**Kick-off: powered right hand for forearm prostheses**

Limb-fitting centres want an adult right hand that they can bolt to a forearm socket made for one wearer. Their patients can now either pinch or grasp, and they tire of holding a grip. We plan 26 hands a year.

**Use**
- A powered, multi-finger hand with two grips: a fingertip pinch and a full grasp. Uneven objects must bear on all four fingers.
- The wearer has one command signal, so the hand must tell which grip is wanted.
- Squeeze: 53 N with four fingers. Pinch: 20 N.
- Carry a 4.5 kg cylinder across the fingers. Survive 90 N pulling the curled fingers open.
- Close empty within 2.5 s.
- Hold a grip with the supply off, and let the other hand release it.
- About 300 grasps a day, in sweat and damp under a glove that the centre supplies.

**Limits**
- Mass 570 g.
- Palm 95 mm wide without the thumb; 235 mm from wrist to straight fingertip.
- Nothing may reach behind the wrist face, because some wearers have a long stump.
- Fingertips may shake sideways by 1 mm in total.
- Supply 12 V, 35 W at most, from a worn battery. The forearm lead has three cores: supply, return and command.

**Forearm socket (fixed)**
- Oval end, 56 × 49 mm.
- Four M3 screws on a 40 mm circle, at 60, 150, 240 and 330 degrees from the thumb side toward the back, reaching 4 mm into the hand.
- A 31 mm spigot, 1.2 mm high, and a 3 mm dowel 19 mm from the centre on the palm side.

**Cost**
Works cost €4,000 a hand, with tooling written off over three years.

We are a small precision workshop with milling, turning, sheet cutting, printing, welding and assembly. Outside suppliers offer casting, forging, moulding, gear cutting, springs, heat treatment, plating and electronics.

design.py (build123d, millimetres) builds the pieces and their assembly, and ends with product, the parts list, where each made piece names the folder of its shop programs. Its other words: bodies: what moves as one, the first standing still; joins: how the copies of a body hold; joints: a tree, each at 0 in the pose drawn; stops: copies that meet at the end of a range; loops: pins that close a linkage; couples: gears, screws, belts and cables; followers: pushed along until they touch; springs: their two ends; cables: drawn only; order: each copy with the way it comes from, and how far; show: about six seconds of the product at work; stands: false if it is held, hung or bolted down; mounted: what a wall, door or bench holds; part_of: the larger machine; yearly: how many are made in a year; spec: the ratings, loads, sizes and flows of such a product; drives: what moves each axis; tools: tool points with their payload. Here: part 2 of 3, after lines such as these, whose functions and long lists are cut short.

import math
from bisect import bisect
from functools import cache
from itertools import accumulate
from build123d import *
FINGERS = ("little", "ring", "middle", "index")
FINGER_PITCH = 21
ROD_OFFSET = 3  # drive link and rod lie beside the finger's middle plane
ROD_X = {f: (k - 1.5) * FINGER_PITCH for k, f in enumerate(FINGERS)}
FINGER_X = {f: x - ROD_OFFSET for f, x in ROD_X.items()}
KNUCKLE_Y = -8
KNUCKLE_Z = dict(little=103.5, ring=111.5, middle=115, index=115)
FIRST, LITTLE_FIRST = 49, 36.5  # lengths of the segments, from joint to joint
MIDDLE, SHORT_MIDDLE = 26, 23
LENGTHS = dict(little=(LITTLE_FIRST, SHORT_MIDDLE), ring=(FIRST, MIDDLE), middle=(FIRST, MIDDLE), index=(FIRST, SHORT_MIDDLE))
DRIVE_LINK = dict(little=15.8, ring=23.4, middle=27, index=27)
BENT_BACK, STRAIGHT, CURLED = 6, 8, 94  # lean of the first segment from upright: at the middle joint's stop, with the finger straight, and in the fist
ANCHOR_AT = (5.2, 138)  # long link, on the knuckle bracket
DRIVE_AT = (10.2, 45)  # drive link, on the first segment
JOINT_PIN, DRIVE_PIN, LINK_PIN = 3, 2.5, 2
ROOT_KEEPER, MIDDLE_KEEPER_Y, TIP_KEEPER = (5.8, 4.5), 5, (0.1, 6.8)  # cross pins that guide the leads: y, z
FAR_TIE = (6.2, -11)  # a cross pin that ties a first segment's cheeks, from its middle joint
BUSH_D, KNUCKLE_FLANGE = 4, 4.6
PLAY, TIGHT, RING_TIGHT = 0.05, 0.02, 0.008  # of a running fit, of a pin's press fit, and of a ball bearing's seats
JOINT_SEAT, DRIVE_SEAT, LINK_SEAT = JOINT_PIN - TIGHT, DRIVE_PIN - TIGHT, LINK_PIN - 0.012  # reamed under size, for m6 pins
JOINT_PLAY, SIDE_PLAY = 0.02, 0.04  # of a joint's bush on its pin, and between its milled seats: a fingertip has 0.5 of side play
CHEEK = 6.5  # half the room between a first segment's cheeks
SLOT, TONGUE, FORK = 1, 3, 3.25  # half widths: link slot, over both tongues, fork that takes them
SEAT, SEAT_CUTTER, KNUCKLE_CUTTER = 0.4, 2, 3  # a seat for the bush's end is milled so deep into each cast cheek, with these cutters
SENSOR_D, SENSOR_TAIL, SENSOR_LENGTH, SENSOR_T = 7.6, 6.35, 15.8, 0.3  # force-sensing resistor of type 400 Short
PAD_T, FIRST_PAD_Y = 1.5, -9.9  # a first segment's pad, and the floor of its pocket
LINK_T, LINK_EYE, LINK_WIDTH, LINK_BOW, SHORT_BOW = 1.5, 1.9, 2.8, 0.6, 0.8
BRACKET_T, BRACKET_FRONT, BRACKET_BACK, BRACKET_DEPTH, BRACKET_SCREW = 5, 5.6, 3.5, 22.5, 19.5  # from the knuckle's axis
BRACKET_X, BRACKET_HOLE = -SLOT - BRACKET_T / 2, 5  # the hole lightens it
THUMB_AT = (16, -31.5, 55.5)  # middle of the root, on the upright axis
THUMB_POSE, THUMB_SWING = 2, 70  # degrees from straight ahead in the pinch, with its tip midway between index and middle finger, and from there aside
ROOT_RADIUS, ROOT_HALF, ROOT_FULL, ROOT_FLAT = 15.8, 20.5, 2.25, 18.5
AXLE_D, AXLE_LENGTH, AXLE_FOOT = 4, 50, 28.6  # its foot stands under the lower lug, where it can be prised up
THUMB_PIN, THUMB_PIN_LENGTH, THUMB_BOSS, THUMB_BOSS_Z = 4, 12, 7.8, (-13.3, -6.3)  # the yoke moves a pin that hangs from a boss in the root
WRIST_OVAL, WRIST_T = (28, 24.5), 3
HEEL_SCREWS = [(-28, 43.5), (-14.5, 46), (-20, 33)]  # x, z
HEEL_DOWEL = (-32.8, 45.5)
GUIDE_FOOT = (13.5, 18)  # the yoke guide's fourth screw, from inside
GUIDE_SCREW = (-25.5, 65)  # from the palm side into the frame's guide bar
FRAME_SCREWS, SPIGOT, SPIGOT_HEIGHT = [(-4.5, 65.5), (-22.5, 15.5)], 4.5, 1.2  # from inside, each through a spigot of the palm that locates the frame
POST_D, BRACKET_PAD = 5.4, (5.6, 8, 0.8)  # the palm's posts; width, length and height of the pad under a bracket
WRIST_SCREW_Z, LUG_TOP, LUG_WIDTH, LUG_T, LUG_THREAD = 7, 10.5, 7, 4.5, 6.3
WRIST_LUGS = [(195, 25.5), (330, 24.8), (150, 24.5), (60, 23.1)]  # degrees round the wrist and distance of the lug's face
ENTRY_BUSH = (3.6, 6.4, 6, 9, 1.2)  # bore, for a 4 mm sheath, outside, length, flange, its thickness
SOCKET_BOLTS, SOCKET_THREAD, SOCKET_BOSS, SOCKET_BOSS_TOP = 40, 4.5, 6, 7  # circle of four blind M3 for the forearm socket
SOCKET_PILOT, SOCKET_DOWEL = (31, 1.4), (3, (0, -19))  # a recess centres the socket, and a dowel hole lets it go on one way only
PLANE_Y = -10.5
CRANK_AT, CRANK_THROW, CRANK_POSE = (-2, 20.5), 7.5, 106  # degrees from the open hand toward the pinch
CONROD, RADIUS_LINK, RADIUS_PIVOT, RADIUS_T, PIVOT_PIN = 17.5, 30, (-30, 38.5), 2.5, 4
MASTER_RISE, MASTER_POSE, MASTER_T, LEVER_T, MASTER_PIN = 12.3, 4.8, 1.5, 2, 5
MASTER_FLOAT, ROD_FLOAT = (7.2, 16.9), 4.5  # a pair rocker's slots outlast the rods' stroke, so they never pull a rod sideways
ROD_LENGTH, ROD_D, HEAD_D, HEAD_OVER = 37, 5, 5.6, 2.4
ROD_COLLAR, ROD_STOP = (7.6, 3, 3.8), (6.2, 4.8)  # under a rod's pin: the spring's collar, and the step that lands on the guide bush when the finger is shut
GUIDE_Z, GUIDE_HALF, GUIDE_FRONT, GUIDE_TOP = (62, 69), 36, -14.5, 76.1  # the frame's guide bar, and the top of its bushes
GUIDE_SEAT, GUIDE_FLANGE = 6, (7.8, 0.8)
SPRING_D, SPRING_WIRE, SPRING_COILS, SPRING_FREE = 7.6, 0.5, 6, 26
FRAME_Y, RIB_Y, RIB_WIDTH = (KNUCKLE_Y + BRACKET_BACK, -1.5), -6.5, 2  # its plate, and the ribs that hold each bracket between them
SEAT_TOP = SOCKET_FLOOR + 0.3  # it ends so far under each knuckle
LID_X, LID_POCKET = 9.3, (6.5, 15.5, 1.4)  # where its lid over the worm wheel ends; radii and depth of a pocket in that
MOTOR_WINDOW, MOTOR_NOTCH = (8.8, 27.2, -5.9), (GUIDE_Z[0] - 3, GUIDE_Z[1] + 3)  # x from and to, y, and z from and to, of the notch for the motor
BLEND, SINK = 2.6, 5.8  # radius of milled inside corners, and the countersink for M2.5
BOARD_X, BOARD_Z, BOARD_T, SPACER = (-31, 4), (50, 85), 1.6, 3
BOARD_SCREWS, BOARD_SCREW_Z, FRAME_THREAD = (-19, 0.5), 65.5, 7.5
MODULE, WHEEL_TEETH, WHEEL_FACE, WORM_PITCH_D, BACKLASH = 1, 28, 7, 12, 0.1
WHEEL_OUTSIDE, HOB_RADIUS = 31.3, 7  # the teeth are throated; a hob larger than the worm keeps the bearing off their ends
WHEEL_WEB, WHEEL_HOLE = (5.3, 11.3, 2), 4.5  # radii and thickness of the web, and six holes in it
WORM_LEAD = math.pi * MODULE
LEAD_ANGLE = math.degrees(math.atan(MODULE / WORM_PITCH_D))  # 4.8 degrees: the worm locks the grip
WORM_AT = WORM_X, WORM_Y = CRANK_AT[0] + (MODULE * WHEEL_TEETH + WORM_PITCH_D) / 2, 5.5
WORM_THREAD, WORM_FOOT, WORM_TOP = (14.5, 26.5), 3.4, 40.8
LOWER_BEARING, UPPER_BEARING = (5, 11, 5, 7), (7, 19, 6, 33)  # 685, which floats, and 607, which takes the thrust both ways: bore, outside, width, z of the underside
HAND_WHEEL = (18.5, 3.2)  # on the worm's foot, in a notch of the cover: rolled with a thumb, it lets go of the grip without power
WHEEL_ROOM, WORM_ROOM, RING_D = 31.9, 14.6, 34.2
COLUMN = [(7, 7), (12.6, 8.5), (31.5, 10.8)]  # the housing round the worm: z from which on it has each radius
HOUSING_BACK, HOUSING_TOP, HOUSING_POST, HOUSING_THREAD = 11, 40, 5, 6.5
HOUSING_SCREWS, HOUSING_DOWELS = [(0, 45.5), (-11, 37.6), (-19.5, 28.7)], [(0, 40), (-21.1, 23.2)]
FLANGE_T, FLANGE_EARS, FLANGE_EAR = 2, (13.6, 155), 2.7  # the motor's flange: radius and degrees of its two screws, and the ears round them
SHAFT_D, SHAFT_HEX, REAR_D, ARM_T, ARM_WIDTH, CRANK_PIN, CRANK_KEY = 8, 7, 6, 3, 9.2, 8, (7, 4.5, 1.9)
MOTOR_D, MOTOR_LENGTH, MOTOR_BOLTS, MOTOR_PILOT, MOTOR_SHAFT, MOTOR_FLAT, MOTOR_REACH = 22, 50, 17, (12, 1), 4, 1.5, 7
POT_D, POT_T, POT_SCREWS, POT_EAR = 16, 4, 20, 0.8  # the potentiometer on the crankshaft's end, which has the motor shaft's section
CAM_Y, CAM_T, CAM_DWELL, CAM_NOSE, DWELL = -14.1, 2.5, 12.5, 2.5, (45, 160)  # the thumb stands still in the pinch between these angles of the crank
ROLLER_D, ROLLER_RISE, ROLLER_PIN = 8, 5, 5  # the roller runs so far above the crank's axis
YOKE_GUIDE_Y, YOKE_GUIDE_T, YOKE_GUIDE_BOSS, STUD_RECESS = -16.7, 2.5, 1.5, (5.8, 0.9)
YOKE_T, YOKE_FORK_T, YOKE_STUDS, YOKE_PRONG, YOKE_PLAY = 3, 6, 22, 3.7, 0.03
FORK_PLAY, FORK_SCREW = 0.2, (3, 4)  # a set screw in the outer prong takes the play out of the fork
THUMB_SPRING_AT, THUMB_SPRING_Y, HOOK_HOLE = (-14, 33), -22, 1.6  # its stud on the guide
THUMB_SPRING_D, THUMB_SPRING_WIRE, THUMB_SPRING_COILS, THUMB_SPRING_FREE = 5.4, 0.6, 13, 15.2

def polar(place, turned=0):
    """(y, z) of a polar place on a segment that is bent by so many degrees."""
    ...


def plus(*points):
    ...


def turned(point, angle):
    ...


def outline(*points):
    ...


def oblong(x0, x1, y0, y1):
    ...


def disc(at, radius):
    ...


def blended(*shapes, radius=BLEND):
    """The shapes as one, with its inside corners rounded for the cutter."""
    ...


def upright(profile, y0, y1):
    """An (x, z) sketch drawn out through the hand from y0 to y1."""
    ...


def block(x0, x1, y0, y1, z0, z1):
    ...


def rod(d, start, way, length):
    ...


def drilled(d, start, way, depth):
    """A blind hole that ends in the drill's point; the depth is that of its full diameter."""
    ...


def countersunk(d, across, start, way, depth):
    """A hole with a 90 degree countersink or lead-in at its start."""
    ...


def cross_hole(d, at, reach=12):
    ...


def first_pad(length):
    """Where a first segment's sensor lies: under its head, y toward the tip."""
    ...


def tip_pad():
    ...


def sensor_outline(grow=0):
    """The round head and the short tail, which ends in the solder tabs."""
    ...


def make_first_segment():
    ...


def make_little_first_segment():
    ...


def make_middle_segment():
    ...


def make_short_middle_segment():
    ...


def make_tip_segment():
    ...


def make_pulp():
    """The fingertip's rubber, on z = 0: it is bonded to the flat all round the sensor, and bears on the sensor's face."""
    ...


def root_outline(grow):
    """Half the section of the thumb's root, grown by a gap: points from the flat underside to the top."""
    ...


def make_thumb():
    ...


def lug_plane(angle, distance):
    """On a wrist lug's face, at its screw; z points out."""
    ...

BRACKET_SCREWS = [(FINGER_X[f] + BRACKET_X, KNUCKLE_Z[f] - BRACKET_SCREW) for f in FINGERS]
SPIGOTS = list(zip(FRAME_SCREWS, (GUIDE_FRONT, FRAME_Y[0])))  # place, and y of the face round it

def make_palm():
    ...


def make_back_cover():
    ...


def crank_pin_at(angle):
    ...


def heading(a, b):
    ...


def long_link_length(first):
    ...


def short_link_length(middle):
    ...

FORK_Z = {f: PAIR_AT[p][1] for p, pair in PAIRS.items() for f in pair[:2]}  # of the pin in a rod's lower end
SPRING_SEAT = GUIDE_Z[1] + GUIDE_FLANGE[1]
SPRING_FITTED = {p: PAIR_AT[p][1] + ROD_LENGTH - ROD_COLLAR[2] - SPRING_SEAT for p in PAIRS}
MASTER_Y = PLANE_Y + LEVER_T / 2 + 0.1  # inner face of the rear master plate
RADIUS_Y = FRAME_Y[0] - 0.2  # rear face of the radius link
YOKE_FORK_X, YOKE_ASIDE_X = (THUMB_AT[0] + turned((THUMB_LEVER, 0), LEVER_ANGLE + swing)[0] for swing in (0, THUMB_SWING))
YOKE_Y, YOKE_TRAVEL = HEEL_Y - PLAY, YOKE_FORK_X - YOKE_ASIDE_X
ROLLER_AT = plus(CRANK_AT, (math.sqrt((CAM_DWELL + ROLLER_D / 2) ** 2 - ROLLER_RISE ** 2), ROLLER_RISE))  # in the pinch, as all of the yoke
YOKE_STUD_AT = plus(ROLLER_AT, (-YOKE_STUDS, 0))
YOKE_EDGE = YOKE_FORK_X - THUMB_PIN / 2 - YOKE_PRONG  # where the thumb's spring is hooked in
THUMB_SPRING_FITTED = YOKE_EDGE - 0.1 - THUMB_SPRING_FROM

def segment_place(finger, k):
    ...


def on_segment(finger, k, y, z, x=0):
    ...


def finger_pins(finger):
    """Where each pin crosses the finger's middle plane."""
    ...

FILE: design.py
def strap(*eyes):
    """A sketch of round eyes ((x, y), radius), each joined to the next by their common tangents."""
    with BuildSketch() as side:
        for at, radius in eyes:
            with Locations(at):
                Circle(radius)
        for (a, r), (b, q) in zip(eyes, eyes[1:]):
            spread = math.degrees(math.acos((r - q) / math.dist(a, b)))
            left, right = (turned((1, 0), heading(a, b) + way * spread) for way in (1, -1))
            Polygon(*(plus(c, (u[0] * s, u[1] * s)) for c, s, u in ((a, r, right), (b, q, right), (b, q, left), (a, r, left))), align=None)
    return side.sketch


def slot(a, b, width):
    return strap((a, width / 2), (b, width / 2))


def plate(profile, thickness, holes):
    """A flat piece with round holes (diameter, (x, y))."""
    with BuildPart() as part:
        extrude(profile, thickness, dir=(0, 0, 1))
        for d, at in holes:
            with Locations(at):
                Cylinder(d / 2, 3 * thickness, mode=Mode.SUBTRACT)
    return part.part


def long_link_plan(first):
    """It bows round the knuckle's bush, and the other way round the middle joint's. Each plan is an outline, a thickness and holes."""
    length = long_link_length(first)
    eyes = [((0, 0), LINK_EYE), ((3.6, LINK_BOW), LINK_WIDTH / 2), ((10, LINK_BOW / 4), LINK_WIDTH / 2), ((length - 10, -LINK_BOW / 4), LINK_WIDTH / 2),
            ((length - 3.6, -LINK_BOW), LINK_WIDTH / 2), ((length, 0), LINK_EYE)]
    return strap(*eyes), LINK_T, [(LINK_PIN + PLAY + TIGHT, (0, 0)), (LINK_PIN + PLAY, (length, 0))]


def short_link_plan(middle):
    length = short_link_length(middle)
    eyes = [((0, 0), LINK_EYE), ((length - 3.6, SHORT_BOW), LINK_WIDTH / 2), ((length, 0), LINK_EYE)]
    return strap(*eyes), LINK_T, [(LINK_PIN + PLAY, (x, 0)) for x in (0, length)]


def drive_link_plan(length):
    return slot((0, 0), (length, 0), 5), LINK_T, [(DRIVE_PIN + PLAY, (x, 0)) for x in (0, length)]


def conrod_plan():
    return strap(((0, 0), 6), ((CONROD, 0), 4)), LEVER_T, [(CRANK_PIN, (0, 0)), (MASTER_PIN + PLAY + TIGHT, (CONROD, 0))]


def radius_link_plan():
    eyes = [((0, 0), 3.6), ((6, 0), 2), ((RADIUS_LINK - 7, 0), 2), ((RADIUS_LINK, 0), 4.4)]
    return strap(*eyes), RADIUS_T, [(PIVOT_PIN + PLAY + TIGHT, (0, 0)), (MASTER_PIN, (RADIUS_LINK, 0))]


def master_plan():
    """Its arms pass under the inner rods, wherever these stand."""
    half = [((0, -0.3), 4.3), ((8, -3.5), 3.2), ((19.5, -3.5), 2.7), ((FINGER_PITCH, MASTER_RISE), 2.7)]
    eyes = [((-x, y), r) for (x, y), r in half[:0:-1]] + half
    return strap(*eyes), MASTER_T, [(MASTER_PIN + PLAY + TIGHT, (0, 0)), *((JOINT_SEAT, (s * FINGER_PITCH, MASTER_RISE)) for s in (-1, 1))]


def pair_rocker_plan():
    """Hinged on its outer rod; the master's pin and the inner rod's run in slots."""
    (near, far), end = MASTER_FLOAT, (FINGER_PITCH + ROD_FLOAT, 0)
    with BuildSketch() as side:
        add(strap(((0, 0), 2.8), ((near, -0.5), 3.5), ((far, -0.5), 3.5), ((FINGER_PITCH + 1, 0), 2.8), (end, 2.6)))
        add(slot((near, 0), (far, 0), JOINT_PIN + 0.2), mode=Mode.SUBTRACT)
        add(slot((FINGER_PITCH - 0.1, 0), end, DRIVE_PIN + 0.2), mode=Mode.SUBTRACT)
    return side.sketch, LEVER_T, [(DRIVE_PIN + PLAY, (0, 0))]


def bracket_plan():
    """In (y, z) about the knuckle; its foot lies between the frame and the palm, and a scallop clears the drive pin in the fist."""
    with BuildSketch() as side:
        add(strap(((0, 0), BRACKET_BACK), (polar(ANCHOR_AT), BRACKET_FRONT + polar(ANCHOR_AT)[0])))
        Polygon((-BRACKET_FRONT, polar(ANCHOR_AT)[1]), (-BRACKET_FRONT, -BRACKET_DEPTH), (BRACKET_BACK, -BRACKET_DEPTH), (BRACKET_BACK, 0), align=None)
        add(disc(plus(polar(DRIVE_AT, CURLED), (DRIVE_PIN / 2 + 0.3 - BLEND, 0)), BLEND), mode=Mode.SUBTRACT)
    return side.sketch, BRACKET_T, [(BUSH_D, (0, 0)), (LINK_PIN, polar(ANCHOR_AT)), (BRACKET_HOLE, (-1, -11.5))]


def make_long_link():
    return plate(*long_link_plan(FIRST))


def make_little_long_link():
    return plate(*long_link_plan(LITTLE_FIRST))


def make_tip_link():
    return plate(*short_link_plan(MIDDLE))


def make_short_tip_link():
    return plate(*short_link_plan(SHORT_MIDDLE))


def make_drive_link():
    return plate(*drive_link_plan(DRIVE_LINK["middle"]))


def make_ring_drive_link():
    return plate(*drive_link_plan(DRIVE_LINK["ring"]))


def make_little_drive_link():
    return plate(*drive_link_plan(DRIVE_LINK["little"]))


def make_conrod():
    return plate(*conrod_plan())


def make_radius_link():
    return plate(*radius_link_plan())


def make_master_rocker_plate():
    return plate(*master_plan())


def make_pair_rocker():
    return plate(*pair_rocker_plan())


def make_knuckle_bracket():
    with BuildPart() as part:
        add(plate(*bracket_plan()))
        add(rod(2.5, (-BRACKET_FRONT, -BRACKET_SCREW, BRACKET_T / 2), (1, 0, 0), 10), mode=Mode.SUBTRACT)
    return part.part


# ---------------------------------------------------------------- The thumb's drive
CAM_BASE = math.dist(CRANK_AT, plus(ROLLER_AT, (-YOKE_TRAVEL, 0))) - ROLLER_D / 2
CAM_HUB = PLANE_Y - LEVER_T / 2 - 0.1 - CAM_Y


def cam_outline():
    """About the crank's axis, x toward the crank pin: the dwell, and two straight flanks down to the base circle."""
    ways = [heading(CRANK_AT, ROLLER_AT) - 90 + crank for crank in DWELL]
    with BuildSketch() as side:
        Circle(CAM_DWELL)
        Polygon((0, 0), *(turned((2 * CAM_DWELL, 0), way) for way in (ways[0], sum(ways) / 2, ways[1])), align=None, mode=Mode.INTERSECT)
        for way in ways:
            add(strap(((0, 0), CAM_BASE), (turned((CAM_DWELL - CAM_NOSE, 0), way), CAM_NOSE)))
    return side.sketch


def crank_key(play=0):
    length, width, _ = CRANK_KEY
    return slot(*((CRANK_THROW + way * (length - width) / 2, 0) for way in (-1, 1)), width + play)


def make_thumb_cam():
    """Its hub, under z = 0, is keyed and screwed to the crank pin, and keeps the conrod on."""
    with BuildPart() as part:
        extrude(cam_outline(), CAM_T, dir=(0, 0, 1))
        extrude(disc((CRANK_THROW, 0), ARM_WIDTH / 2), CAM_HUB, dir=(0, 0, -1))
        extrude(Pos(0, 0, -CAM_HUB) * crank_key(YOKE_PLAY), CRANK_KEY[2] + 0.2, dir=(0, 0, 1), mode=Mode.SUBTRACT)
        add(countersunk(2.7, SINK, (CRANK_THROW, 0, CAM_T), (0, 0, -1), 6), mode=Mode.SUBTRACT)
    return part.part


YOKE_TOP, YOKE_NOTCH = THUMB_AT[2] + THUMB_BOSS_Z[0] - 0.4, THUMB_AT[2] + THUMB_BOSS_Z[1] - THUMB_PIN_LENGTH - 0.5
HOOK_AT = (YOKE_EDGE + HOOK_HOLE, THUMB_SPRING_AT[1])


def yoke_outline():
    """In the hand's (x, z): a beam on two studs, and a fork round the thumb's pin."""
    right, z = 2 * YOKE_FORK_X - YOKE_EDGE, ROLLER_AT[1]
    fork = outline((YOKE_EDGE, z), (ROLLER_AT[0], z - 4), (YOKE_EDGE + 3, z - 4), (right, z + 6), (right, YOKE_TOP), (YOKE_EDGE, YOKE_TOP))
    with BuildSketch() as side:
        add(blended(strap((YOKE_STUD_AT, 3), (ROLLER_AT, 4)), fork, radius=1.6))
        add(slot(*((YOKE_FORK_X + (FORK_PLAY - YOKE_PLAY) / 2, z) for z in (YOKE_NOTCH, YOKE_TOP + 5)), THUMB_PIN + FORK_PLAY), mode=Mode.SUBTRACT)
    return side.sketch


YOKE_HOLES, YOKE_STEP = [(ROLLER_PIN, ROLLER_AT), (JOINT_PIN, YOKE_STUD_AT), (HOOK_HOLE, HOOK_AT)], YOKE_NOTCH - 0.5
FORK_THREAD = (2 * YOKE_FORK_X - YOKE_EDGE, YOKE_TOP - 2.7, YOKE_FORK_T - 2.6)  # its mouth, on the yoke


def make_thumb_yoke():
    """The prongs are thicker, and follow the pin round its arc."""
    with BuildPart() as part:
        add(plate(yoke_outline(), YOKE_FORK_T, YOKE_HOLES))
        add(block(-50, 50, 0, YOKE_STEP, YOKE_T, YOKE_FORK_T), mode=Mode.SUBTRACT)
        add(rod(FORK_SCREW[0], FORK_THREAD, (-1, 0, 0), YOKE_PRONG + 1), mode=Mode.SUBTRACT)
    return part.part


def guide_slot(stud, width):
    """In the pinch the cam holds the roller's stud at the end of its slot, which locks the thumb both ways."""
    return slot(plus(stud, (-YOKE_TRAVEL - 0.1, 0)), plus(stud, (0 if stud == ROLLER_AT else 0.2, 0)), width)


def yoke_guide_outline():
    (a, b, c), z = HEEL_SCREWS, ROLLER_AT[1]
    left = plus(YOKE_STUD_AT, (-YOKE_TRAVEL, 0))
    return blended(slot(left, ROLLER_AT, 9.4), slot(ROLLER_AT, GUIDE_FOOT, POST_D), strap((HEEL_DOWEL, 2.7), (a, 3)),
                   strap((left, 3), (c, 3.2), (a, 3), (b, 3), (THUMB_SPRING_AT, 2.6), ((THUMB_SPRING_AT[0], z), 2.6)), outline(a, c, left, THUMB_SPRING_AT, b))


def yoke_guide_slots():
    return [guide_slot(ROLLER_AT, ROLLER_PIN + 0.08), guide_slot(YOKE_STUD_AT, JOINT_PIN + 0.08)]


YOKE_GUIDE_HOLES = [(JOINT_SEAT, HEEL_DOWEL), (LINK_PIN, THUMB_SPRING_AT), (2.7, GUIDE_FOOT), (6, (-20.3, 40.6))]


def make_yoke_guide():
    """In the hand's (x, z); the bosses for the heel screws and the recess for the stud's head are on its back, at z = 0."""
    with BuildPart() as part:
        add(plate(yoke_guide_outline(), YOKE_GUIDE_T, YOKE_GUIDE_HOLES))
        for at in HEEL_SCREWS:
            extrude(disc(at, HOUSING_POST / 2), YOKE_GUIDE_BOSS, dir=(0, 0, -1))
            add(rod(2.5, (*at, -YOKE_GUIDE_BOSS), (0, 0, 1), 5), mode=Mode.SUBTRACT)
        for each in yoke_guide_slots():
            extrude(each, YOKE_GUIDE_T, dir=(0, 0, 1), mode=Mode.SUBTRACT)
        extrude(guide_slot(YOKE_STUD_AT, STUD_RECESS[0]), STUD_RECESS[1], dir=(0, 0, 1), mode=Mode.SUBTRACT)
    return part.part


def revolved(profile):
    """A round piece from its half section (radius, z)."""
    with BuildPart() as part:
        with BuildSketch(Plane.XZ):
            Polygon(*profile, align=None)
        revolve(axis=Axis.Z)
    return part.part


WHEEL_Y = (WORM_Y - WHEEL_FACE / 2, WORM_Y + WHEEL_FACE / 2)
FLOOR_Y, BOSS_Y, POT_Y = WHEEL_Y[1] + 0.6, WORM_Y + COLUMN[0][1], WORM_Y + COLUMN[1][1]  # in the housing: the floor behind the wheel, and the faces for clip and potentiometer
BUSH_PROUD = 0.15
# Bushes: bore, seat, its length, interference, flange, its length. The small ones close a little when pressed, and a reamer is passed through them.
BUSHES = {"Joint bush": (JOINT_PIN + JOINT_PLAY, BUSH_D, 2 * (FORK + SEAT) - SIDE_PLAY, 0.025, 0, 0),
          "Knuckle bush": (JOINT_PIN + JOINT_PLAY, BUSH_D, CHEEK + SEAT - SIDE_PLAY / 2 + SLOT + BRACKET_T, 0.025, KNUCKLE_FLANGE, CHEEK + SEAT - SIDE_PLAY / 2 - SLOT - BRACKET_T),
          "Thumb bush": (AXLE_D + YOKE_PLAY, 5, 4, 0.03, 7, 0.4),
          "Guide bush": (ROD_D, GUIDE_SEAT, GUIDE_Z[1] - GUIDE_Z[0], 0.03, *GUIDE_FLANGE),
          "Crank bush": (SHAFT_D, 10, FRAME_Y[1] - FRAME_Y[0] + BUSH_PROUD, 0.045, 11.5, WHEEL_Y[0] - 0.1 - FRAME_Y[1]),
          "Rear bush": (REAR_D, 8, BOSS_Y + BUSH_PROUD - FLOOR_Y, 0.045, 10, FLOOR_Y - WHEEL_Y[1] - 0.1)}
GUIDE_SLEEVE = (SPRING_D - 2 * SPRING_WIRE - 0.2, GUIDE_TOP - GUIDE_Z[1])  # a guide bush goes on beyond its flange, inside the spring
# Studs: shank, length, head, its height, interference.
STUDS = {"Anchor stud": (LINK_PIN, 6.6, 3.6, 0.8, 0.021), "Master stud": (MASTER_PIN, RADIUS_Y - 2 * PLANE_Y + MASTER_Y + MASTER_T + 0.1, 6.6, 0.6, 0.032),
         "Pivot stud": (PIVOT_PIN, FRAME_Y[1] - RADIUS_Y + RADIUS_T + 0.1, 6, 0.5, 0.032), "Roller stud": (ROLLER_PIN, CAM_Y - YOKE_Y + YOKE_T, 6.6, 0.6, 0.032),
         "Yoke stud": (JOINT_PIN, YOKE_GUIDE_Y - STUD_RECESS[1] + PLAY - YOKE_Y + YOKE_T, 5.4, 0.7, 0.024)}
LEAD_IN = 0.3


def bush_profile(name):
    """The flange lies under z = 0. Seat and bore have a lead-in."""
    bore, seat, length, tight, flange, under = BUSHES[name]
    r, b, lead = (seat + tight) / 2, bore / 2, min(LEAD_IN, (seat - bore) / 7)
    tail = [(flange / 2, -under), (flange / 2, 0), (r, 0)] if flange else [(r, 0)]
    if name == "Guide bush":
        tail = [(GUIDE_SLEEVE[0] / 2, -GUIDE_SLEEVE[1]), (GUIDE_SLEEVE[0] / 2, -under), *tail]
    return [(b, tail[0][1]), *tail, (r, length - LEAD_IN), (r - lead, length), (b + lead, length), (b, length - lead)]


def stud_profile(d, length, head, height, tight):
    r = (d + tight) / 2
    return [(0, -height), (head / 2, -height), (head / 2, 0), (r, 0), (r, length - LEAD_IN), (r - 0.2, length), (0, length)]


def make_joint_bush():
    return revolved(bush_profile("Joint bush"))


def make_knuckle_bush():
    return revolved(bush_profile("Knuckle bush"))


def make_thumb_bush():
    return revolved(bush_profile("Thumb bush"))


def make_guide_bush():
    return revolved(bush_profile("Guide bush"))


def make_crank_bush():
    return revolved(bush_profile("Crank bush"))


def make_rear_bush():
    return revolved(bush_profile("Rear bush"))


def make_anchor_stud():
    return revolved(stud_profile(*STUDS["Anchor stud"]))


def make_master_stud():
    return revolved(stud_profile(*STUDS["Master stud"]))


def make_pivot_stud():
    return revolved(stud_profile(*STUDS["Pivot stud"]))


def make_roller_stud():
    return revolved(stud_profile(*STUDS["Roller stud"]))


def make_yoke_stud():
    return revolved(stud_profile(*STUDS["Yoke stud"]))


ROLLER = (ROLLER_PIN + 0.1, ROLLER_D, CAM_T)  # bore, outside, width
HAND_WHEEL_BORE = LOWER_BEARING[0] - TIGHT


def make_roller():
    return ring(*ROLLER)


def make_hand_wheel():
    """Its rim is knurled."""
    return ring(HAND_WHEEL_BORE, *HAND_WHEEL)


HEAD_SLOT, HEAD_SLOT_DEPTH, ROD_FORK, ROD_FORK_DEPTH, ROD_UNDER = LINK_T + 0.2, 2.8, LEVER_T + 0.2, 5.5, 3


def rod_profile():
    """From the forked end, whose chamfer leads it through the guide bush, up to the head, whose pin is at z = 0."""
    end, r, (collar, over, under), (step, stop) = -ROD_LENGTH - ROD_UNDER, (ROD_D - PLAY) / 2, ROD_COLLAR, ROD_STOP
    return [(0, end), (r - 1, end), (r, end + 1), (r, -stop), (step / 2, -stop), (step / 2, -under), (collar / 2, -under), (collar / 2, -over), (HEAD_D / 2, -over),
            (HEAD_D / 2, HEAD_OVER), (0, HEAD_OVER)]


def make_finger_rod():
    with BuildPart() as part:
        add(revolved(rod_profile()))
        add([block(-HEAD_SLOT / 2, HEAD_SLOT / 2, -5, 5, -HEAD_SLOT_DEPTH, 5), cross_hole(DRIVE_SEAT, (0, 0))], mode=Mode.SUBTRACT)
        add([block(-5, 5, -ROD_FORK / 2, ROD_FORK / 2, -ROD_LENGTH - 5, ROD_FORK_DEPTH - ROD_LENGTH), rod(DRIVE_SEAT, (0, -5, -ROD_LENGTH), (0, 1, 0), 10)], mode=Mode.SUBTRACT)
    return part.part


def coil(d, wire, length):
    with BuildPart() as part:
        with BuildSketch():
            Circle(d / 2)
            Circle(d / 2 - wire, mode=Mode.SUBTRACT)
        extrude(amount=length)
    return part.part


def make_outer_spring():
    return coil(SPRING_D, SPRING_WIRE, SPRING_FITTED["outer"])


def make_pinch_spring():
    return coil(SPRING_D, SPRING_WIRE, SPRING_FITTED["pinch"])


def make_thumb_spring():
    """It pulls; one hook goes round the stud on the guide, and the other through the hole in the yoke."""
    return coil(THUMB_SPRING_D, THUMB_SPRING_WIRE, THUMB_SPRING_FITTED)


# ---------------------------------------------------------------- The worm stage
WORM_TIP, WORM_ROOT = WORM_PITCH_D / 2 + MODULE, WORM_PITCH_D / 2 - 1.25 * MODULE
WORM_FLOOR = WORM_LEAD / 2 - 2.5 * MODULE * math.tan(math.radians(20))  # width of the groove at its root
WORM_SOCKET, WORM_PILOT, CLIP_GROOVE = 6, 32, 0.74  # the socket's pilot hole runs on, to lighten the worm


def worm_profile():
    """The upper bearing's inner ring lies between the neck and a DIN 6799 clip 6."""
    (low, _, width, z0), (high, _, height, z1), (start, end), neck = LOWER_BEARING, UPPER_BEARING, WORM_THREAD, WORM_ROOT - 0.1
    low, high, clip = (low + RING_TIGHT) / 2, (high + RING_TIGHT) / 2, z1 + height  # m5 seats
    return [(0, WORM_FOOT), (low - LEAD_IN, WORM_FOOT), (low, WORM_FOOT + LEAD_IN), (low, z0 + width), (3.3, z0 + width), (3.3, start), (WORM_TIP, start), (WORM_TIP, end),
            (neck, end), (neck, z1), (high, z1), (high, clip), (3, clip), (3, clip + CLIP_GROOVE), (high, clip + CLIP_GROOVE), (high, WORM_TOP - LEAD_IN),
            (high - LEAD_IN, WORM_TOP), (0, WORM_TOP)]


def motor_shaft_section(play):
    with BuildSketch() as section:
        Circle((MOTOR_SHAFT + play) / 2)
        with Locations((MOTOR_FLAT + play / 2, 0)):
            Rectangle(3, 6, align=(Align.MIN, Align.CENTER), mode=Mode.SUBTRACT)
    return section.sketch


def make_worm():
    """Single start, right hand; a groove faces the wheel at the crank's height."""
    flank = (WORM_TIP + 0.1 - WORM_ROOT) * math.tan(math.radians(20))
    section = [(-WORM_ROOT, -WORM_FLOOR / 2), (-WORM_TIP - 0.1, -WORM_FLOOR / 2 - flank), (-WORM_TIP - 0.1, WORM_FLOOR / 2 + flank), (-WORM_ROOT, WORM_FLOOR / 2)]
    path = Rot(0, 0, 180) * Helix(WORM_LEAD, WORM_LEAD, WORM_ROOT)
    turn = Solid.sweep(Plane.XZ * outline(*section), path, is_frenet=True)
    with BuildPart() as part:
        add(revolved(worm_profile()))
        for k in range(-3, 3):
            add(Pos(0, 0, CRANK_AT[1] + k * WORM_LEAD) * turn, mode=Mode.SUBTRACT)
        extrude(Plane.XY.offset(WORM_TOP) * motor_shaft_section(PLAY), WORM_SOCKET, dir=(0, 0, -1), mode=Mode.SUBTRACT)
        add(drilled(2 * MOTOR_FLAT, (0, 0, WORM_TOP), (0, 0, -1), WORM_PILOT), mode=Mode.SUBTRACT)
    return part.part


WHEEL_PITCH = MODULE * WHEEL_TEETH / 2


def throat(z):
    """How far the teeth rise, so far from the wheel's middle plane."""
    return HOB_RADIUS - math.sqrt(HOB_RADIUS ** 2 - z * z)


def wheel_section(z):
    """Involute teeth, shifted out by the throat and turned by the lead angle; in the middle plane one of them is on +x."""
    shift, base, slope = throat(z), WHEEL_PITCH * math.cos(math.radians(20)), math.tan(math.radians(20))
    root, tip, twist = WHEEL_PITCH - 1.25 * MODULE + shift, WHEEL_PITCH + MODULE + shift, math.degrees(z * math.tan(math.radians(LEAD_ANGLE)) / WHEEL_PITCH)
    involute = lambda r: math.degrees(math.tan(a := math.acos(base / max(r, base))) - a)
    half = lambda r: math.degrees((WORM_LEAD / 2 - BACKLASH + 2 * shift * slope) / 2 / WHEEL_PITCH) + involute(WHEEL_PITCH) - involute(r)
    radii, step, edges = [root + (tip - root) * k / 4 for k in range(5)], 360 / WHEEL_TEETH, []
    at = lambda r, angle: (*turned((r, 0), angle + twist), z)
    for k in range(WHEEL_TEETH):
        rising, falling = ([at(r, k * step + way * half(r)) for r in radii[::-way]] for way in (-1, 1))
        edges += [Edge.make_spline(rising), Edge.make_line(rising[-1], falling[0]), Edge.make_spline(falling), Edge.make_line(falling[-1], at(root, (k + 1) * step - half(root)))]
    return Wire(edges)


HEX_TURN = 90 - CRANK_POSE  # the crank's arm, seen from the wheel's tooth
WHEEL_HOLES = [turned((sum(WHEEL_WEB[:2]) / 2, 0), HEX_TURN + 30 + 60 * k) for k in range(6)]


def make_worm_wheel():
    inner, outer, web = WHEEL_WEB
    with BuildPart() as part:
        add(Solid.make_loft([wheel_section(WHEEL_FACE * k / 4) for k in range(-2, 3)]))
        Cylinder(WHEEL_OUTSIDE / 2, 2 * WHEEL_FACE, mode=Mode.INTERSECT)
        with BuildSketch():
            RegularPolygon((SHAFT_HEX + PLAY) / 2, 6, major_radius=False, rotation=HEX_TURN)
        extrude(amount=WHEEL_FACE, both=True, mode=Mode.SUBTRACT)
        add([Pos(0, 0, z) * ring(2 * inner, 2 * outer, WHEEL_FACE) for z in (web / 2, -web / 2 - WHEEL_FACE)], mode=Mode.SUBTRACT)
        with Locations(*WHEEL_HOLES):
            Cylinder(WHEEL_HOLE / 2, 2 * WHEEL_FACE, mode=Mode.SUBTRACT)
    return part.part


SHAFT_Y = FRAME_Y[0] - BUSH_PROUD - PLAY  # back of the crank's arm: z = 0 of the crankshaft, whose z points to the palm
HEX_FROM, HEX_TO = (SHAFT_Y - y for y in WHEEL_Y)
CLIP_Z, POT_FROM, SHAFT_END = SHAFT_Y - BOSS_Y - BUSH_PROUD - PLAY, SHAFT_Y - POT_Y - 0.9, SHAFT_Y - POT_Y - POT_T
CRANK_PIN_Z = (SHAFT_Y - MASTER_Y, SHAFT_Y - CAM_Y - CAM_HUB)  # the conrod runs between a shoulder and the cam's hub
CRANK_THREAD, SHAFT_BORE = 7.2, (3.5, 14)  # the bore lightens it: diameter and depth


def crank_arm():
    return slot((0, 0), (CRANK_THROW, 0), ARM_WIDTH)


def shaft_profile():
    """The end for the potentiometer, the small journal with the groove for a DIN 6799 clip 5, then the large one."""
    end, small, large = MOTOR_SHAFT / 2, (REAR_D - PLAY) / 2, (SHAFT_D - PLAY) / 2
    return [(0, SHAFT_END), (end - LEAD_IN, SHAFT_END), (end, SHAFT_END + LEAD_IN), (end, POT_FROM), (small - 0.2, POT_FROM), (small, POT_FROM + 0.2),
            (small, CLIP_Z - CLIP_GROOVE), (2.5, CLIP_Z - CLIP_GROOVE), (2.5, CLIP_Z), (small, CLIP_Z), (small, HEX_TO), (large - 0.6, HEX_TO), (large, HEX_TO + 0.6), (large, 0), (0, 0)]


def make_crankshaft():
    shoulder, top = CRANK_PIN_Z
    with BuildPart() as part:
        add(revolved(shaft_profile()))
        with BuildSketch(Plane.XY.offset(HEX_TO)):
            Circle(SHAFT_D)
            RegularPolygon(SHAFT_HEX / 2, 6, major_radius=False, mode=Mode.SUBTRACT)
        extrude(amount=HEX_FROM - HEX_TO, mode=Mode.SUBTRACT)
        add(block(MOTOR_FLAT, 5, -5, 5, SHAFT_END, POT_FROM), mode=Mode.SUBTRACT)
        extrude(crank_arm(), ARM_T, dir=(0, 0, 1))
        add([rod(d, (CRANK_THROW, 0, 0), (0, 0, 1), z) for d, z in ((ARM_WIDTH, shoulder), (CRANK_PIN - PLAY, top))])
        extrude(Pos(0, 0, top) * crank_key(), CRANK_KEY[2], dir=(0, 0, 1))
        chamfer(edges().group_by(Axis.Z)[-1], LEAD_IN)
        add(drilled(2.5, (CRANK_THROW, 0, top + CRANK_KEY[2]), (0, 0, -1), CRANK_THREAD), mode=Mode.SUBTRACT)
        add(drilled(SHAFT_BORE[0], (0, 0, ARM_T), (0, 0, -1), SHAFT_BORE[1]), mode=Mode.SUBTRACT)
    return part.part


FLANGE_SCREWS = [turned((FLANGE_EARS[0], 0), FLANGE_EARS[1] + way) for way in (0, 180)]  # from the worm's axis
FLANGE_SPIGOT = (16, UPPER_BEARING[1] - 0.03, HOUSING_TOP - UPPER_BEARING[3] - UPPER_BEARING[2] - 0.04)  # inside, outside, height
MOTOR_SCREWS, MOTOR_SINK = [(0, way * MOTOR_BOLTS / 2) for way in (-1, 1)], 4.7
MOTOR_Z = HOUSING_TOP + FLANGE_T


def flange_outline():
    return strap((FLANGE_SCREWS[0], FLANGE_EAR), ((0, 0), MOTOR_D / 2 + 0.2), (FLANGE_SCREWS[1], FLANGE_EAR))


def make_motor_flange():
    """Its spigot, under z = 0, centres the motor on the upper bearing and keeps that bearing's outer ring in its seat."""
    inside, outside, height = FLANGE_SPIGOT
    with BuildPart() as part:
        add(plate(flange_outline(), FLANGE_T, [(MOTOR_PILOT[0] + 0.03, (0, 0)), *((2.7, at) for at in FLANGE_SCREWS)]))
        add(Pos(0, 0, -height) * ring(inside, outside, height))
        add([countersunk(2.2, MOTOR_SINK + 2 * height, (*at, -height), (0, 0, 1), FLANGE_T + 2) for at in MOTOR_SCREWS], mode=Mode.SUBTRACT)
    return part.part


POT_HOLES = [plus(CRANK_AT, (way * POT_SCREWS / 2, 0)) for way in (-1, 1)]
COLUMN_X, HEAD_X = LID_X + 0.5, (HOUSING_SCREWS[0][0] + HOUSING_POST / 2, WORM_X + FLANGE_SCREWS[1][0] + FLANGE_EAR + 0.3)
WORM_ROOM_Z = COLUMN[1][0] + 1.2


def column_side(k):
    """In (x, z), the housing round the worm from that step up, before its side is rounded."""
    return [oblong(COLUMN_X, WORM_X + COLUMN[1][1] + 0.3, COLUMN[k][0], HOUSING_TOP), oblong(COLUMN_X, HEAD_X[1], COLUMN[2][0], HOUSING_TOP)]


def column_plan(k):
    """In (x, y), that step's rounded side; the top one has an ear for a screw of the flange."""
    radius = COLUMN[k][1]
    with BuildSketch() as plan:
        add(strap((WORM_AT, radius), (plus(WORM_AT, FLANGE_SCREWS[1]), FLANGE_EAR)) if k == 2 else disc(WORM_AT, radius))
        add(oblong(WORM_X - 12, WORM_X, WORM_Y - radius, WORM_Y + radius))
    return plan.sketch

def housing_posts():
    """Round the screws and dowels that hold it to the frame."""
    (mast, top, side), (_, dowel) = HOUSING_SCREWS, HOUSING_DOWELS
    return [slot(mast, (mast[0], CRANK_AT[1]), HOUSING_POST), slot(top, CRANK_AT, HOUSING_POST), slot(side, dowel, HOUSING_POST), outline(side, dowel, CRANK_AT)]


@cache
def housing_layers():
    """Each is an outline in (x, z), and the y from and to which it runs."""
    shoulder, (left, right) = oblong(HEAD_X[0], COLUMN_X, COLUMN[2][0], HOUSING_TOP), POT_HOLES
    bar = strap((left, HOUSING_POST / 2), (CRANK_AT, 6.2), (right, 6.2))
    return dict(cup=(blended(disc(CRANK_AT, RING_D / 2), shoulder, *column_side(0), *housing_posts()), FRAME_Y[1], HOUSING_BACK),
                boss=(blended(bar, shoulder, *column_side(0)), HOUSING_BACK, BOSS_Y),
                back=(blended(slot(right, plus(right, (5, 0)), HOUSING_POST), shoulder, *column_side(1)), BOSS_Y, POT_Y),
                post=(disc(left, HOUSING_POST / 2 - 0.2), BOSS_Y, POT_Y),
                front=(blended(*column_side(1)), WORM_Y - COLUMN[1][1], FRAME_Y[1]),
                head=(column_side(2)[1], WORM_Y - COLUMN[2][1], WORM_Y + COLUMN[2][1]))


def make_gear_housing():
    """A cup round the wheel, which the frame closes, and a column round the worm."""
    (cx, cz), up, back = CRANK_AT, (0, 0, 1), (0, 1, 0)
    with BuildPart() as part:
        for layer in housing_layers().values():
            add(upright(*layer))
        for k, (z0, z1) in enumerate(((COLUMN[0][0], COLUMN[1][0]), (COLUMN[1][0], COLUMN[2][0]), (COLUMN[2][0], HOUSING_TOP))):
            with BuildSketch(Plane.XY.offset(z0)):
                add(oblong(WORM_X, 40, -10, 20))
                add(column_plan(k), mode=Mode.SUBTRACT)
            extrude(amount=z1 - z0, mode=Mode.SUBTRACT)
        add(block(HEAD_X[0], 40, -10, 20, HOUSING_TOP, 50), mode=Mode.SUBTRACT)
        add([rod(WHEEL_ROOM, (cx, FLOOR_Y, cz), (0, -1, 0), 20), countersunk(BUSHES["Rear bush"][1], BUSHES["Rear bush"][1] + 2 * LEAD_IN, (cx, FLOOR_Y, cz), back, 5)], mode=Mode.SUBTRACT)
        for d, z in ((LOWER_BEARING[1], 0), (WORM_ROOM, WORM_ROOM_Z), (UPPER_BEARING[1], UPPER_BEARING[3])):
            add(rod(d, (*WORM_AT, z), up, 40), mode=Mode.SUBTRACT)
        add([drilled(2.5, (*plus(WORM_AT, at), HOUSING_TOP), (0, 0, -1), HOUSING_THREAD) for at in FLANGE_SCREWS], mode=Mode.SUBTRACT)
        add([drilled(d, (x, FRAME_Y[1], z), back, HOUSING_THREAD) for d, places in ((2.5, HOUSING_SCREWS), (DRIVE_SEAT, HOUSING_DOWELS)) for x, z in places], mode=Mode.SUBTRACT)
        add([rod(2, (x, FLOOR_Y, z), back, 5) for x, z in POT_HOLES], mode=Mode.SUBTRACT)
    return part.part


def bracket_seats():
    """x from and to, and z from and to."""
    half = BRACKET_T / 2 + RIB_WIDTH
    return [(x - half, x + half, z + BRACKET_SCREW - BRACKET_DEPTH, z + BRACKET_SCREW - SEAT_TOP) for x, z in BRACKET_SCREWS]


def frame_ribs():
    return [oblong(x, x + RIB_WIDTH - TIGHT, z0 + 0.6, z1 - 0.6) for x0, x1, z0, z1 in bracket_seats() for x in (x0, x1 - RIB_WIDTH + TIGHT)]


def guide_bar():
    return oblong(-GUIDE_HALF, GUIDE_HALF, *GUIDE_Z)


@cache
def frame_outline():
    """In (x, z): the lid over the wheel, a spine and a strut up to the guide bar, and a strut on to each knuckle."""
    (cx, cz), (low, high), (little, ring_seat, middle, index) = CRANK_AT, GUIDE_Z, bracket_seats()
    with BuildSketch() as lid:
        add(disc(CRANK_AT, RING_D / 2))
        add(oblong(LID_X, 40, 0, 50), mode=Mode.SUBTRACT)
    struts = [oblong(x - 2.5, x + 2.5, low, seat[3]) for x, seat in ((2.5 - GUIDE_HALF, little), (sum(ring_seat[:2]) / 2, ring_seat), (sum(middle[:2]) / 2, middle), (MOTOR_WINDOW[1] + 3, index))]
    return blended(lid.sketch, oblong(-9, 4, cz, high), guide_bar(), *struts, *(oblong(*seat) for seat in bracket_seats()), oblong(middle[0], index[1], index[2], index[2] + 4),
                   strap((FRAME_SCREWS[1], 3.6), (HOUSING_SCREWS[2], 4), (RADIUS_PIVOT, 2.2)), disc(RADIUS_PIVOT, 4.2), slot(RADIUS_PIVOT, (RADIUS_PIVOT[0], low), 4),
                   outline(FRAME_SCREWS[1], HOUSING_SCREWS[2], CRANK_AT), disc(HOUSING_SCREWS[1], 4))


def frame_holes():
    """Through holes: diameter, places, and the countersink on the front or, if negative, on the back."""
    return [(BUSHES["Crank bush"][1], [CRANK_AT], 0), (PIVOT_PIN, [RADIUS_PIVOT], 0), (DRIVE_PIN + TIGHT, HOUSING_DOWELS, 0), (2.7, HOUSING_SCREWS, SINK),
            (2.7, BRACKET_SCREWS, -SINK), (2.7, FRAME_SCREWS, 0)]


def make_frame():
    (front, back), (inner, outer, depth) = FRAME_Y, LID_POCKET
    with BuildPart() as part:
        add(upright(frame_outline(), front, back))
        add([upright(guide_bar(), GUIDE_FRONT, front), *(upright(rib, RIB_Y, front) for rib in frame_ribs())])
        add(block(*MOTOR_WINDOW, 0, *MOTOR_NOTCH), mode=Mode.SUBTRACT)
        add(facing_palm(CRANK_AT, back) * ring(2 * inner, 2 * outer, depth), mode=Mode.SUBTRACT)
        for d, places, sink in frame_holes():
            add([rod(d, (x, back, z), (0, -1, 0), 15) for x, z in places], mode=Mode.SUBTRACT)
            if sink:
                add([countersunk(d, abs(sink), (x, FRAME_Y[sink < 0], z), (0, sink, 0), 2) for x, z in places], mode=Mode.SUBTRACT)
        add([drilled(2.5, (x, back, BOARD_SCREW_Z), (0, -1, 0), FRAME_THREAD) for x in BOARD_SCREWS], mode=Mode.SUBTRACT)
        add(drilled(2.5, point(GUIDE_SCREW, GUIDE_FRONT), (0, 1, 0), FRAME_THREAD), mode=Mode.SUBTRACT)
        add([rod(SPIGOT + YOKE_PLAY, (x, face, z), (0, 1, 0), SPIGOT_HEIGHT + 0.1) for (x, z), face in SPIGOTS], mode=Mode.SUBTRACT)
        add([countersunk(GUIDE_SEAT, GUIDE_SEAT + 2 * LEAD_IN, (x, PLANE_Y, GUIDE_Z[1]), (0, 0, -1), 10) for x in ROD_X.values()], mode=Mode.SUBTRACT)
    return part.part


def wrist_oval():
    """Four arcs."""
    a, b = WRIST_OVAL
    end = b * b / a + 0.5
    side = (a * a + b * b - 2 * a * end) / (2 * (b - end))
    angle = math.degrees(math.atan2(side - b, a - end))
    with BuildSketch() as plan:
        with BuildLine():
            for way in (0, 180):
                CenterArc(turned((a - end, 0), way), end, way - angle, 2 * angle)
                CenterArc(turned((0, b - side), way), side, way + angle, 180 - 2 * angle)
        make_face()
    return plan.sketch


def lug_plan(angle, distance):
    with BuildSketch() as plan:
        with Locations(Location(turned((distance - LUG_T / 2, 0), angle), angle)):
            RectangleRounded(LUG_T, LUG_WIDTH, 1.5)
    return plan.sketch


SOCKET_ANGLES = (60, 150, 240, 330)
SOCKET_HOLES = [turned((SOCKET_BOLTS / 2, 0), angle) for angle in SOCKET_ANGLES]


def wrist_bosses():
    """Round the socket's threads; three of them are one with a lug."""
    lugs = {angle: lug_plan(angle, distance) for angle, distance in WRIST_LUGS}
    bosses = [blended(disc(at, SOCKET_BOSS / 2), lugs.pop(angle)) if angle in lugs else disc(at, SOCKET_BOSS / 2) for angle, at in zip(SOCKET_ANGLES, SOCKET_HOLES)]
    return [*bosses, *lugs.values()]


def make_wrist_plate():
    with BuildPart() as part:
        extrude(wrist_oval(), WRIST_T, dir=(0, 0, 1))
        for boss in wrist_bosses():
            extrude(boss, SOCKET_BOSS_TOP, dir=(0, 0, 1))
        for lug in WRIST_LUGS:
            extrude(lug_plan(*lug), LUG_TOP, dir=(0, 0, 1))
            add(lug_plane(*lug) * drilled(2, (0, 0, 0), (0, 0, -1), LUG_THREAD), mode=Mode.SUBTRACT)
        add([drilled(3, (*at, 0), (0, 0, 1), SOCKET_THREAD + 0.8) for at in SOCKET_HOLES], mode=Mode.SUBTRACT)
        add([rod(d, (*at, 0), (0, 0, 1), depth) for d, at, depth in ((SOCKET_PILOT[0], (0, 0), SOCKET_PILOT[1]), (*SOCKET_DOWEL, WRIST_T))], mode=Mode.SUBTRACT)
    return part.part


def make_touch_pad():
    return plate(sensor_outline(), PAD_T, [])


def make_lead_bush():
    """Its flange lies under z = 0. It is slit toward the back, where the forearm lead is pressed in."""
    bore, outside, length, flange, under = ENTRY_BUSH
    with BuildPart() as part:
        add(revolved([(bore / 2, -under), (flange / 2, -under), (flange / 2, 0), (outside / 2, 0), (outside / 2, length), (bore / 2, length)]))
        add(block(-0.2, 0.2, 0, flange, -under - 1, length + 1), mode=Mode.SUBTRACT)
    return part.part


BOARD_Y = FRAME_Y[1] + SPACER
BOARD_PLACE = Location(Plane((0, BOARD_Y, BOARD_SCREW_Z), (-1, 0, 0), (0, 1, 0)))
# Sockets on the board, as (x, z) in the hand: the fingers' open upward along its top edge, the others toward the back.
PLUGS = dict(little=(-26.5, 81.5), ring=(-18.5, 81.5), middle=(-10.5, 81.5), index=(-2.5, 81.5), motor=(0, 73), supply=(-5, 54.5), angle=(-22.5, 54.5))


def make_control_board():
    with BuildPart() as part:
        with BuildSketch():
            with Locations((-sum(BOARD_X) / 2, sum(BOARD_Z) / 2 - BOARD_SCREW_Z)):
                Rectangle(BOARD_X[1] - BOARD_X[0], BOARD_Z[1] - BOARD_Z[0])
            with Locations(*((-x, 0) for x in BOARD_SCREWS)):
                Circle(1.35, mode=Mode.SUBTRACT)
        extrude(amount=BOARD_T)
    return part.part


# ---------------------------------------------------------------- Bought parts, to their catalogue sizes
def dowel(d, length):
    """ISO 8734, from z = 0 to its length."""
    r, c = d / 2, d / 10
    return revolved([(0, 0), (r - c, 0), (r, c), (r, length - c), (r - c, length), (0, length)])


def ring(bore, outside, width):
    return revolved([(bore / 2, 0), (outside / 2, 0), (outside / 2, width), (bore / 2, width)])


def screw(d, length, countersunk=False):
    """ISO 4762, or ISO 10642; the shank points to -z."""
    head, key = {2: (3.8, 1.5), 2.5: (4.5, 2)}[d]
    top = [(d / 2, -0.62 * d), (1.12 * d, 0), (0, 0)] if countersunk else [(d / 2, 0), (head / 2, 0), (head / 2, 0.9 * d), (head / 2 - 0.2, d), (0, d)]
    with BuildPart() as part:
        add(revolved([(0, -length), (0.38 * d, -length), (d / 2, 0.12 * d - length), *top]))
        with BuildSketch(Plane.XY.offset(0 if countersunk else d)):
            RegularPolygon((0.62 * d if countersunk else key) / 2, 6, major_radius=False)
        extrude(amount=-(0.44 if countersunk else 0.55) * d, mode=Mode.SUBTRACT)
    return part.part


def set_screw(d, length):
    """ISO 4026; the point is toward -z."""
    with BuildPart() as part:
        add(revolved([(0, -length), (0.38 * d, -length), (d / 2, 0.12 * d - length), (d / 2, 0), (0, 0)]))
        with BuildSketch():
            RegularPolygon(d / 4, 6, major_radius=False)
        extrude(amount=-0.5 * d, mode=Mode.SUBTRACT)
    return part.part


def e_clip(groove, outside):
    """DIN 6799, open toward +y."""
    with BuildPart() as part:
        add(ring(groove, outside, 0.7))
        add(block(-0.42 * groove, 0.42 * groove, 0, outside, -1, 2), mode=Mode.SUBTRACT)
    return part.part


def make_gearmotor():
    """The gearhead's face is z = 0, with its pilot under it."""
    r, (pilot, height) = MOTOR_D / 2, MOTOR_PILOT
    with BuildPart() as part:
        add(revolved([(2.05, 3), (2.05, -height), (pilot / 2, -height), (pilot / 2, 0), (r, 0), (r, 17.5), (r - 0.4, 18), (r, 18.5),
                      (r, MOTOR_LENGTH - 0.6), (r - 0.6, MOTOR_LENGTH), (0, MOTOR_LENGTH), (0, 3)]))
        add([rod(2, (*at, 0), (0, 0, 1), 4.5) for at in MOTOR_SCREWS], mode=Mode.SUBTRACT)
        add([block(-6.15, -5.85, y - 0.75, y + 0.75, MOTOR_LENGTH, MOTOR_LENGTH + 2) for y in (-2.5, 2.5)])
    return part.part


def make_gearmotor_shaft():
    with BuildPart() as part:
        Cylinder(MOTOR_SHAFT / 2, 3.9, align=(Align.CENTER, Align.CENTER, Align.MIN))
        extrude(motor_shaft_section(0), MOTOR_REACH - 1, dir=(0, 0, -1))
    return part.part


POT_TABS = [(x, -POT_D / 2 - 2.5, POT_T - 1) for x in (-2.5, 0, 2.5)]


def make_potentiometer():
    """Hollow-shaft type, with two ears and three solder tabs."""
    ears = [(way * POT_SCREWS / 2, 0) for way in (-1, 1)]
    with BuildPart() as part:
        add(plate(slot(*ears, 4.6), POT_EAR, [(2.2, at) for at in ears]))
        Cylinder(POT_D / 2, POT_T, align=(Align.CENTER, Align.CENTER, Align.MIN))
        add([block(x - 0.5, x + 0.5, y, y + 3.5, z - 0.15, z + 0.15) for x, y, z in POT_TABS])
        Cylinder(3.55, 2 * POT_T + 2, mode=Mode.SUBTRACT)
    return part.part


def make_potentiometer_rotor():
    with BuildPart() as part:
        Cylinder(3.5, POT_T - 1.1, align=(Align.CENTER, Align.CENTER, Align.MIN))
        extrude(motor_shaft_section(PLAY), POT_T, dir=(0, 0, 1), mode=Mode.SUBTRACT)
    return part.part


# ---------------------------------------------------------------- Where everything stands
def across(point, x=0):
    """z of the piece along +x of the hand, from x beside the point."""
    return Pos(point + Vector(x, 0, 0)) * Rot(0, 90, 0)


def in_finger(a, b, x=0):
    """A link from pin a to pin b, its middle plane x beside the finger's."""
    return Location(Plane(a + Vector(x - LINK_T / 2, 0, 0), b - a, (1, 0, 0)))


def facing_palm(at, y, angle=0):
    """A piece's z toward the palm, from y on; its x is the hand's, turned toward the fingers by the angle."""
    return Location(Plane.XZ) * Pos(*at, -y) * Rot(0, 0, angle)


def facing_back(at, y):
    return Pos(at[0], y, at[1]) * Rot(-90, 0, 0)


def point(at, y=PLANE_Y):
    return [at[0], y, at[1]]


PINS = {f: finger_pins(f) for f in FINGERS}
CRANK_PIN_AT = crank_pin_at(CRANK_POSE)
PAD_PLACES = [*(segment_place(f, 0) * Location(first_pad(LENGTHS[f][0])) for f in FINGERS), *(segment_place(f, 2) * Location(tip_pad()) for f in FINGERS)]
BOARD_TOP = BOARD_Y + BOARD_T
THUMB_PLACE = Pos(THUMB_AT) * Rot(0, 0, THUMB_POSE)

if __name__ == "__main__":
    first, middle, short_middle, tip = make_first_segment(), make_middle_segment(), make_short_middle_segment(), make_tip_segment()
    bracket, long_link, tip_link, short_tip_link, drive_link = make_knuckle_bracket(), make_long_link(), make_tip_link(), make_short_tip_link(), make_drive_link()
    joint_bush, knuckle_bush, guide_bush, thumb_bush, anchor_stud = make_joint_bush(), make_knuckle_bush(), make_guide_bush(), make_thumb_bush(), make_anchor_stud()
    finger_rod, outer_spring, pinch_spring, pair_rocker = make_finger_rod(), make_outer_spring(), make_pinch_spring(), make_pair_rocker()
    master, pad, pulp, sensor = make_master_rocker_plate(), make_touch_pad(), make_pulp(), plate(sensor_outline(), SENSOR_T, [])
    screws = {(d, length): screw(d, length) for d, length in ((2, 4), (2.5, 6), (2.5, 8), (2.5, 10), (2.5, 16))}
    sunk = {(d, length): Pos(0, 0, -0.1) * screw(d, length, True) for d, length in ((2, 6), (2.5, 6), (2.5, 8))}
    spacer, worm_up, over, on_crank = ring(2.7, 4.5, SPACER), Pos(*WORM_AT, 0), Rot(180, 0, 0), lambda y: facing_palm(CRANK_AT, y, HEX_TURN)
    assembly = Compound(children=[
        Pos() * make_palm(),  # Palm-1
        Pos() * make_back_cover(),  # Back cover-1
        Pos() * make_wrist_plate(),  # Wrist plate-1
        Pos() * make_frame(),  # Frame-1
        THUMB_PLACE * make_thumb(),  # Thumb-1
        segment_place("little", 0) * make_little_first_segment(),  # Little first segment-1
        *[segment_place(f, 0) * first for f in FINGERS[1:]],  # First segment
        *[segment_place(f, 1) * middle for f in ("ring", "middle")],  # Middle segment
        *[segment_place(f, 1) * short_middle for f in ("little", "index")],  # Short middle segment
        *[segment_place(f, 2) * tip for f in FINGERS],  # Tip segment
        *[Location(Plane.YZ.offset(FINGER_X[f] + BRACKET_X - BRACKET_T / 2)) * Pos(KNUCKLE_Y, KNUCKLE_Z[f]) * bracket for f in FINGERS],  # Knuckle bracket
        in_finger(PINS["little"]["anchor"], PINS["little"]["long"]) * make_little_long_link(),  # Little long link-1
        *[in_finger(PINS[f]["anchor"], PINS[f]["long"]) * long_link for f in FINGERS[1:]],  # Long link
        *[in_finger(PINS[f]["short"], PINS[f]["tip"]) * tip_link for f in ("ring", "middle")],  # Tip link
        *[in_finger(PINS[f]["short"], PINS[f]["tip"]) * short_tip_link for f in ("little", "index")],  # Short tip link
        in_finger(PINS["little"]["drive"], PINS["little"]["rod"], ROD_OFFSET) * make_little_drive_link(),  # Little drive link-1
        in_finger(PINS["ring"]["drive"], PINS["ring"]["rod"], ROD_OFFSET) * make_ring_drive_link(),  # Ring drive link-1
        *[in_finger(PINS[f]["drive"], PINS[f]["rod"], ROD_OFFSET) * drive_link for f in FINGERS[2:]],  # Drive link
        *[across(PINS[f]["knuckle"], -SLOT - BRACKET_T) * knuckle_bush for f in FINGERS],  # Knuckle bush
        *[across(PINS[f][joint], -BUSHES["Joint bush"][2] / 2) * joint_bush for f in FINGERS for joint in ("middle", "end")],  # Joint bush
        *[across(PINS[f]["anchor"], 0.9) * over * anchor_stud for f in FINGERS],  # Anchor stud
        facing_back(THUMB_SPRING_AT, YOKE_GUIDE_Y - STUDS["Anchor stud"][1]) * anchor_stud,  # Anchor stud
        *[across(PINS[f]["knuckle"], -9) * dowel(JOINT_PIN, 18) for f in FINGERS],  # Knuckle pin
        *[across(PINS[f]["middle"], -7) * dowel(JOINT_PIN, 14) for f in FINGERS],  # Middle pin
        *[across(PINS[f]["end"], -6) * dowel(JOINT_PIN, 12) for f in FINGERS],  # End pin
        *[across(PINS[f]["drive"], -7.6) * dowel(DRIVE_PIN, 14) for f in FINGERS],  # Drive pin
        *[across(PINS[f][pin], -5) * dowel(LINK_PIN, 10) for f in FINGERS for pin in ("long", "tip")],  # Link pin
        *[across(PINS[f]["short"], -3) * dowel(LINK_PIN, 6) for f in FINGERS],  # Tongue pin
        *[across(on_segment(f, k, *at), -7) * dowel(LINK_PIN, 14) for f in FINGERS for k, at in ((0, ROOT_KEEPER), (2, TIP_KEEPER))],  # Keeper pin
        *[across(on_segment(f, 1, MIDDLE_KEEPER_Y, LENGTHS[f][1] / 2), -6) * dowel(LINK_PIN, 12) for f in FINGERS],  # Middle keeper pin
        *[across(on_segment(f, 0, *plus((0, LENGTHS[f][0]), FAR_TIE)), -6) * dowel(LINK_PIN, 12) for f in FINGERS],  # Middle keeper pin
        *[place * sensor for place in PAD_PLACES],  # Pad sensor
        *[place * Pos(0, 0, SENSOR_T) * pad for place in PAD_PLACES[:4]],  # Touch pad
        *[place * pulp for place in PAD_PLACES[4:]],  # Pulp
        *[Pos(ROD_X[f], PLANE_Y, FORK_Z[f] + ROD_LENGTH) * finger_rod for f in FINGERS],  # Finger rod
        *[across(PINS[f]["rod"], ROD_OFFSET - 2.5) * dowel(DRIVE_PIN, 5) for f in FINGERS],  # Rod pin
        *[facing_back((ROD_X[f], FORK_Z[f]), PLANE_Y - 2.5) * dowel(DRIVE_PIN, 5) for f in FINGERS],  # Rod pin
        *[Pos(ROD_X[f], PLANE_Y, SPRING_SEAT) * outer_spring for f in FINGERS[:2]],  # Outer spring
        *[Pos(ROD_X[f], PLANE_Y, SPRING_SEAT) * pinch_spring for f in FINGERS[2:]],  # Pinch spring
        *[Pos(ROD_X[f], PLANE_Y, GUIDE_Z[1]) * over * guide_bush for f in FINGERS],  # Guide bush
        Pos(*THUMB_AT[:2], AXLE_FOOT) * dowel(AXLE_D, AXLE_LENGTH),  # Thumb axle-1
        THUMB_PLACE * Pos(0, 0, -ROOT_FLAT) * thumb_bush,  # Thumb bush-1
        THUMB_PLACE * Pos(0, 0, root_outline(0)[-1][1]) * over * thumb_bush,  # Thumb bush-2
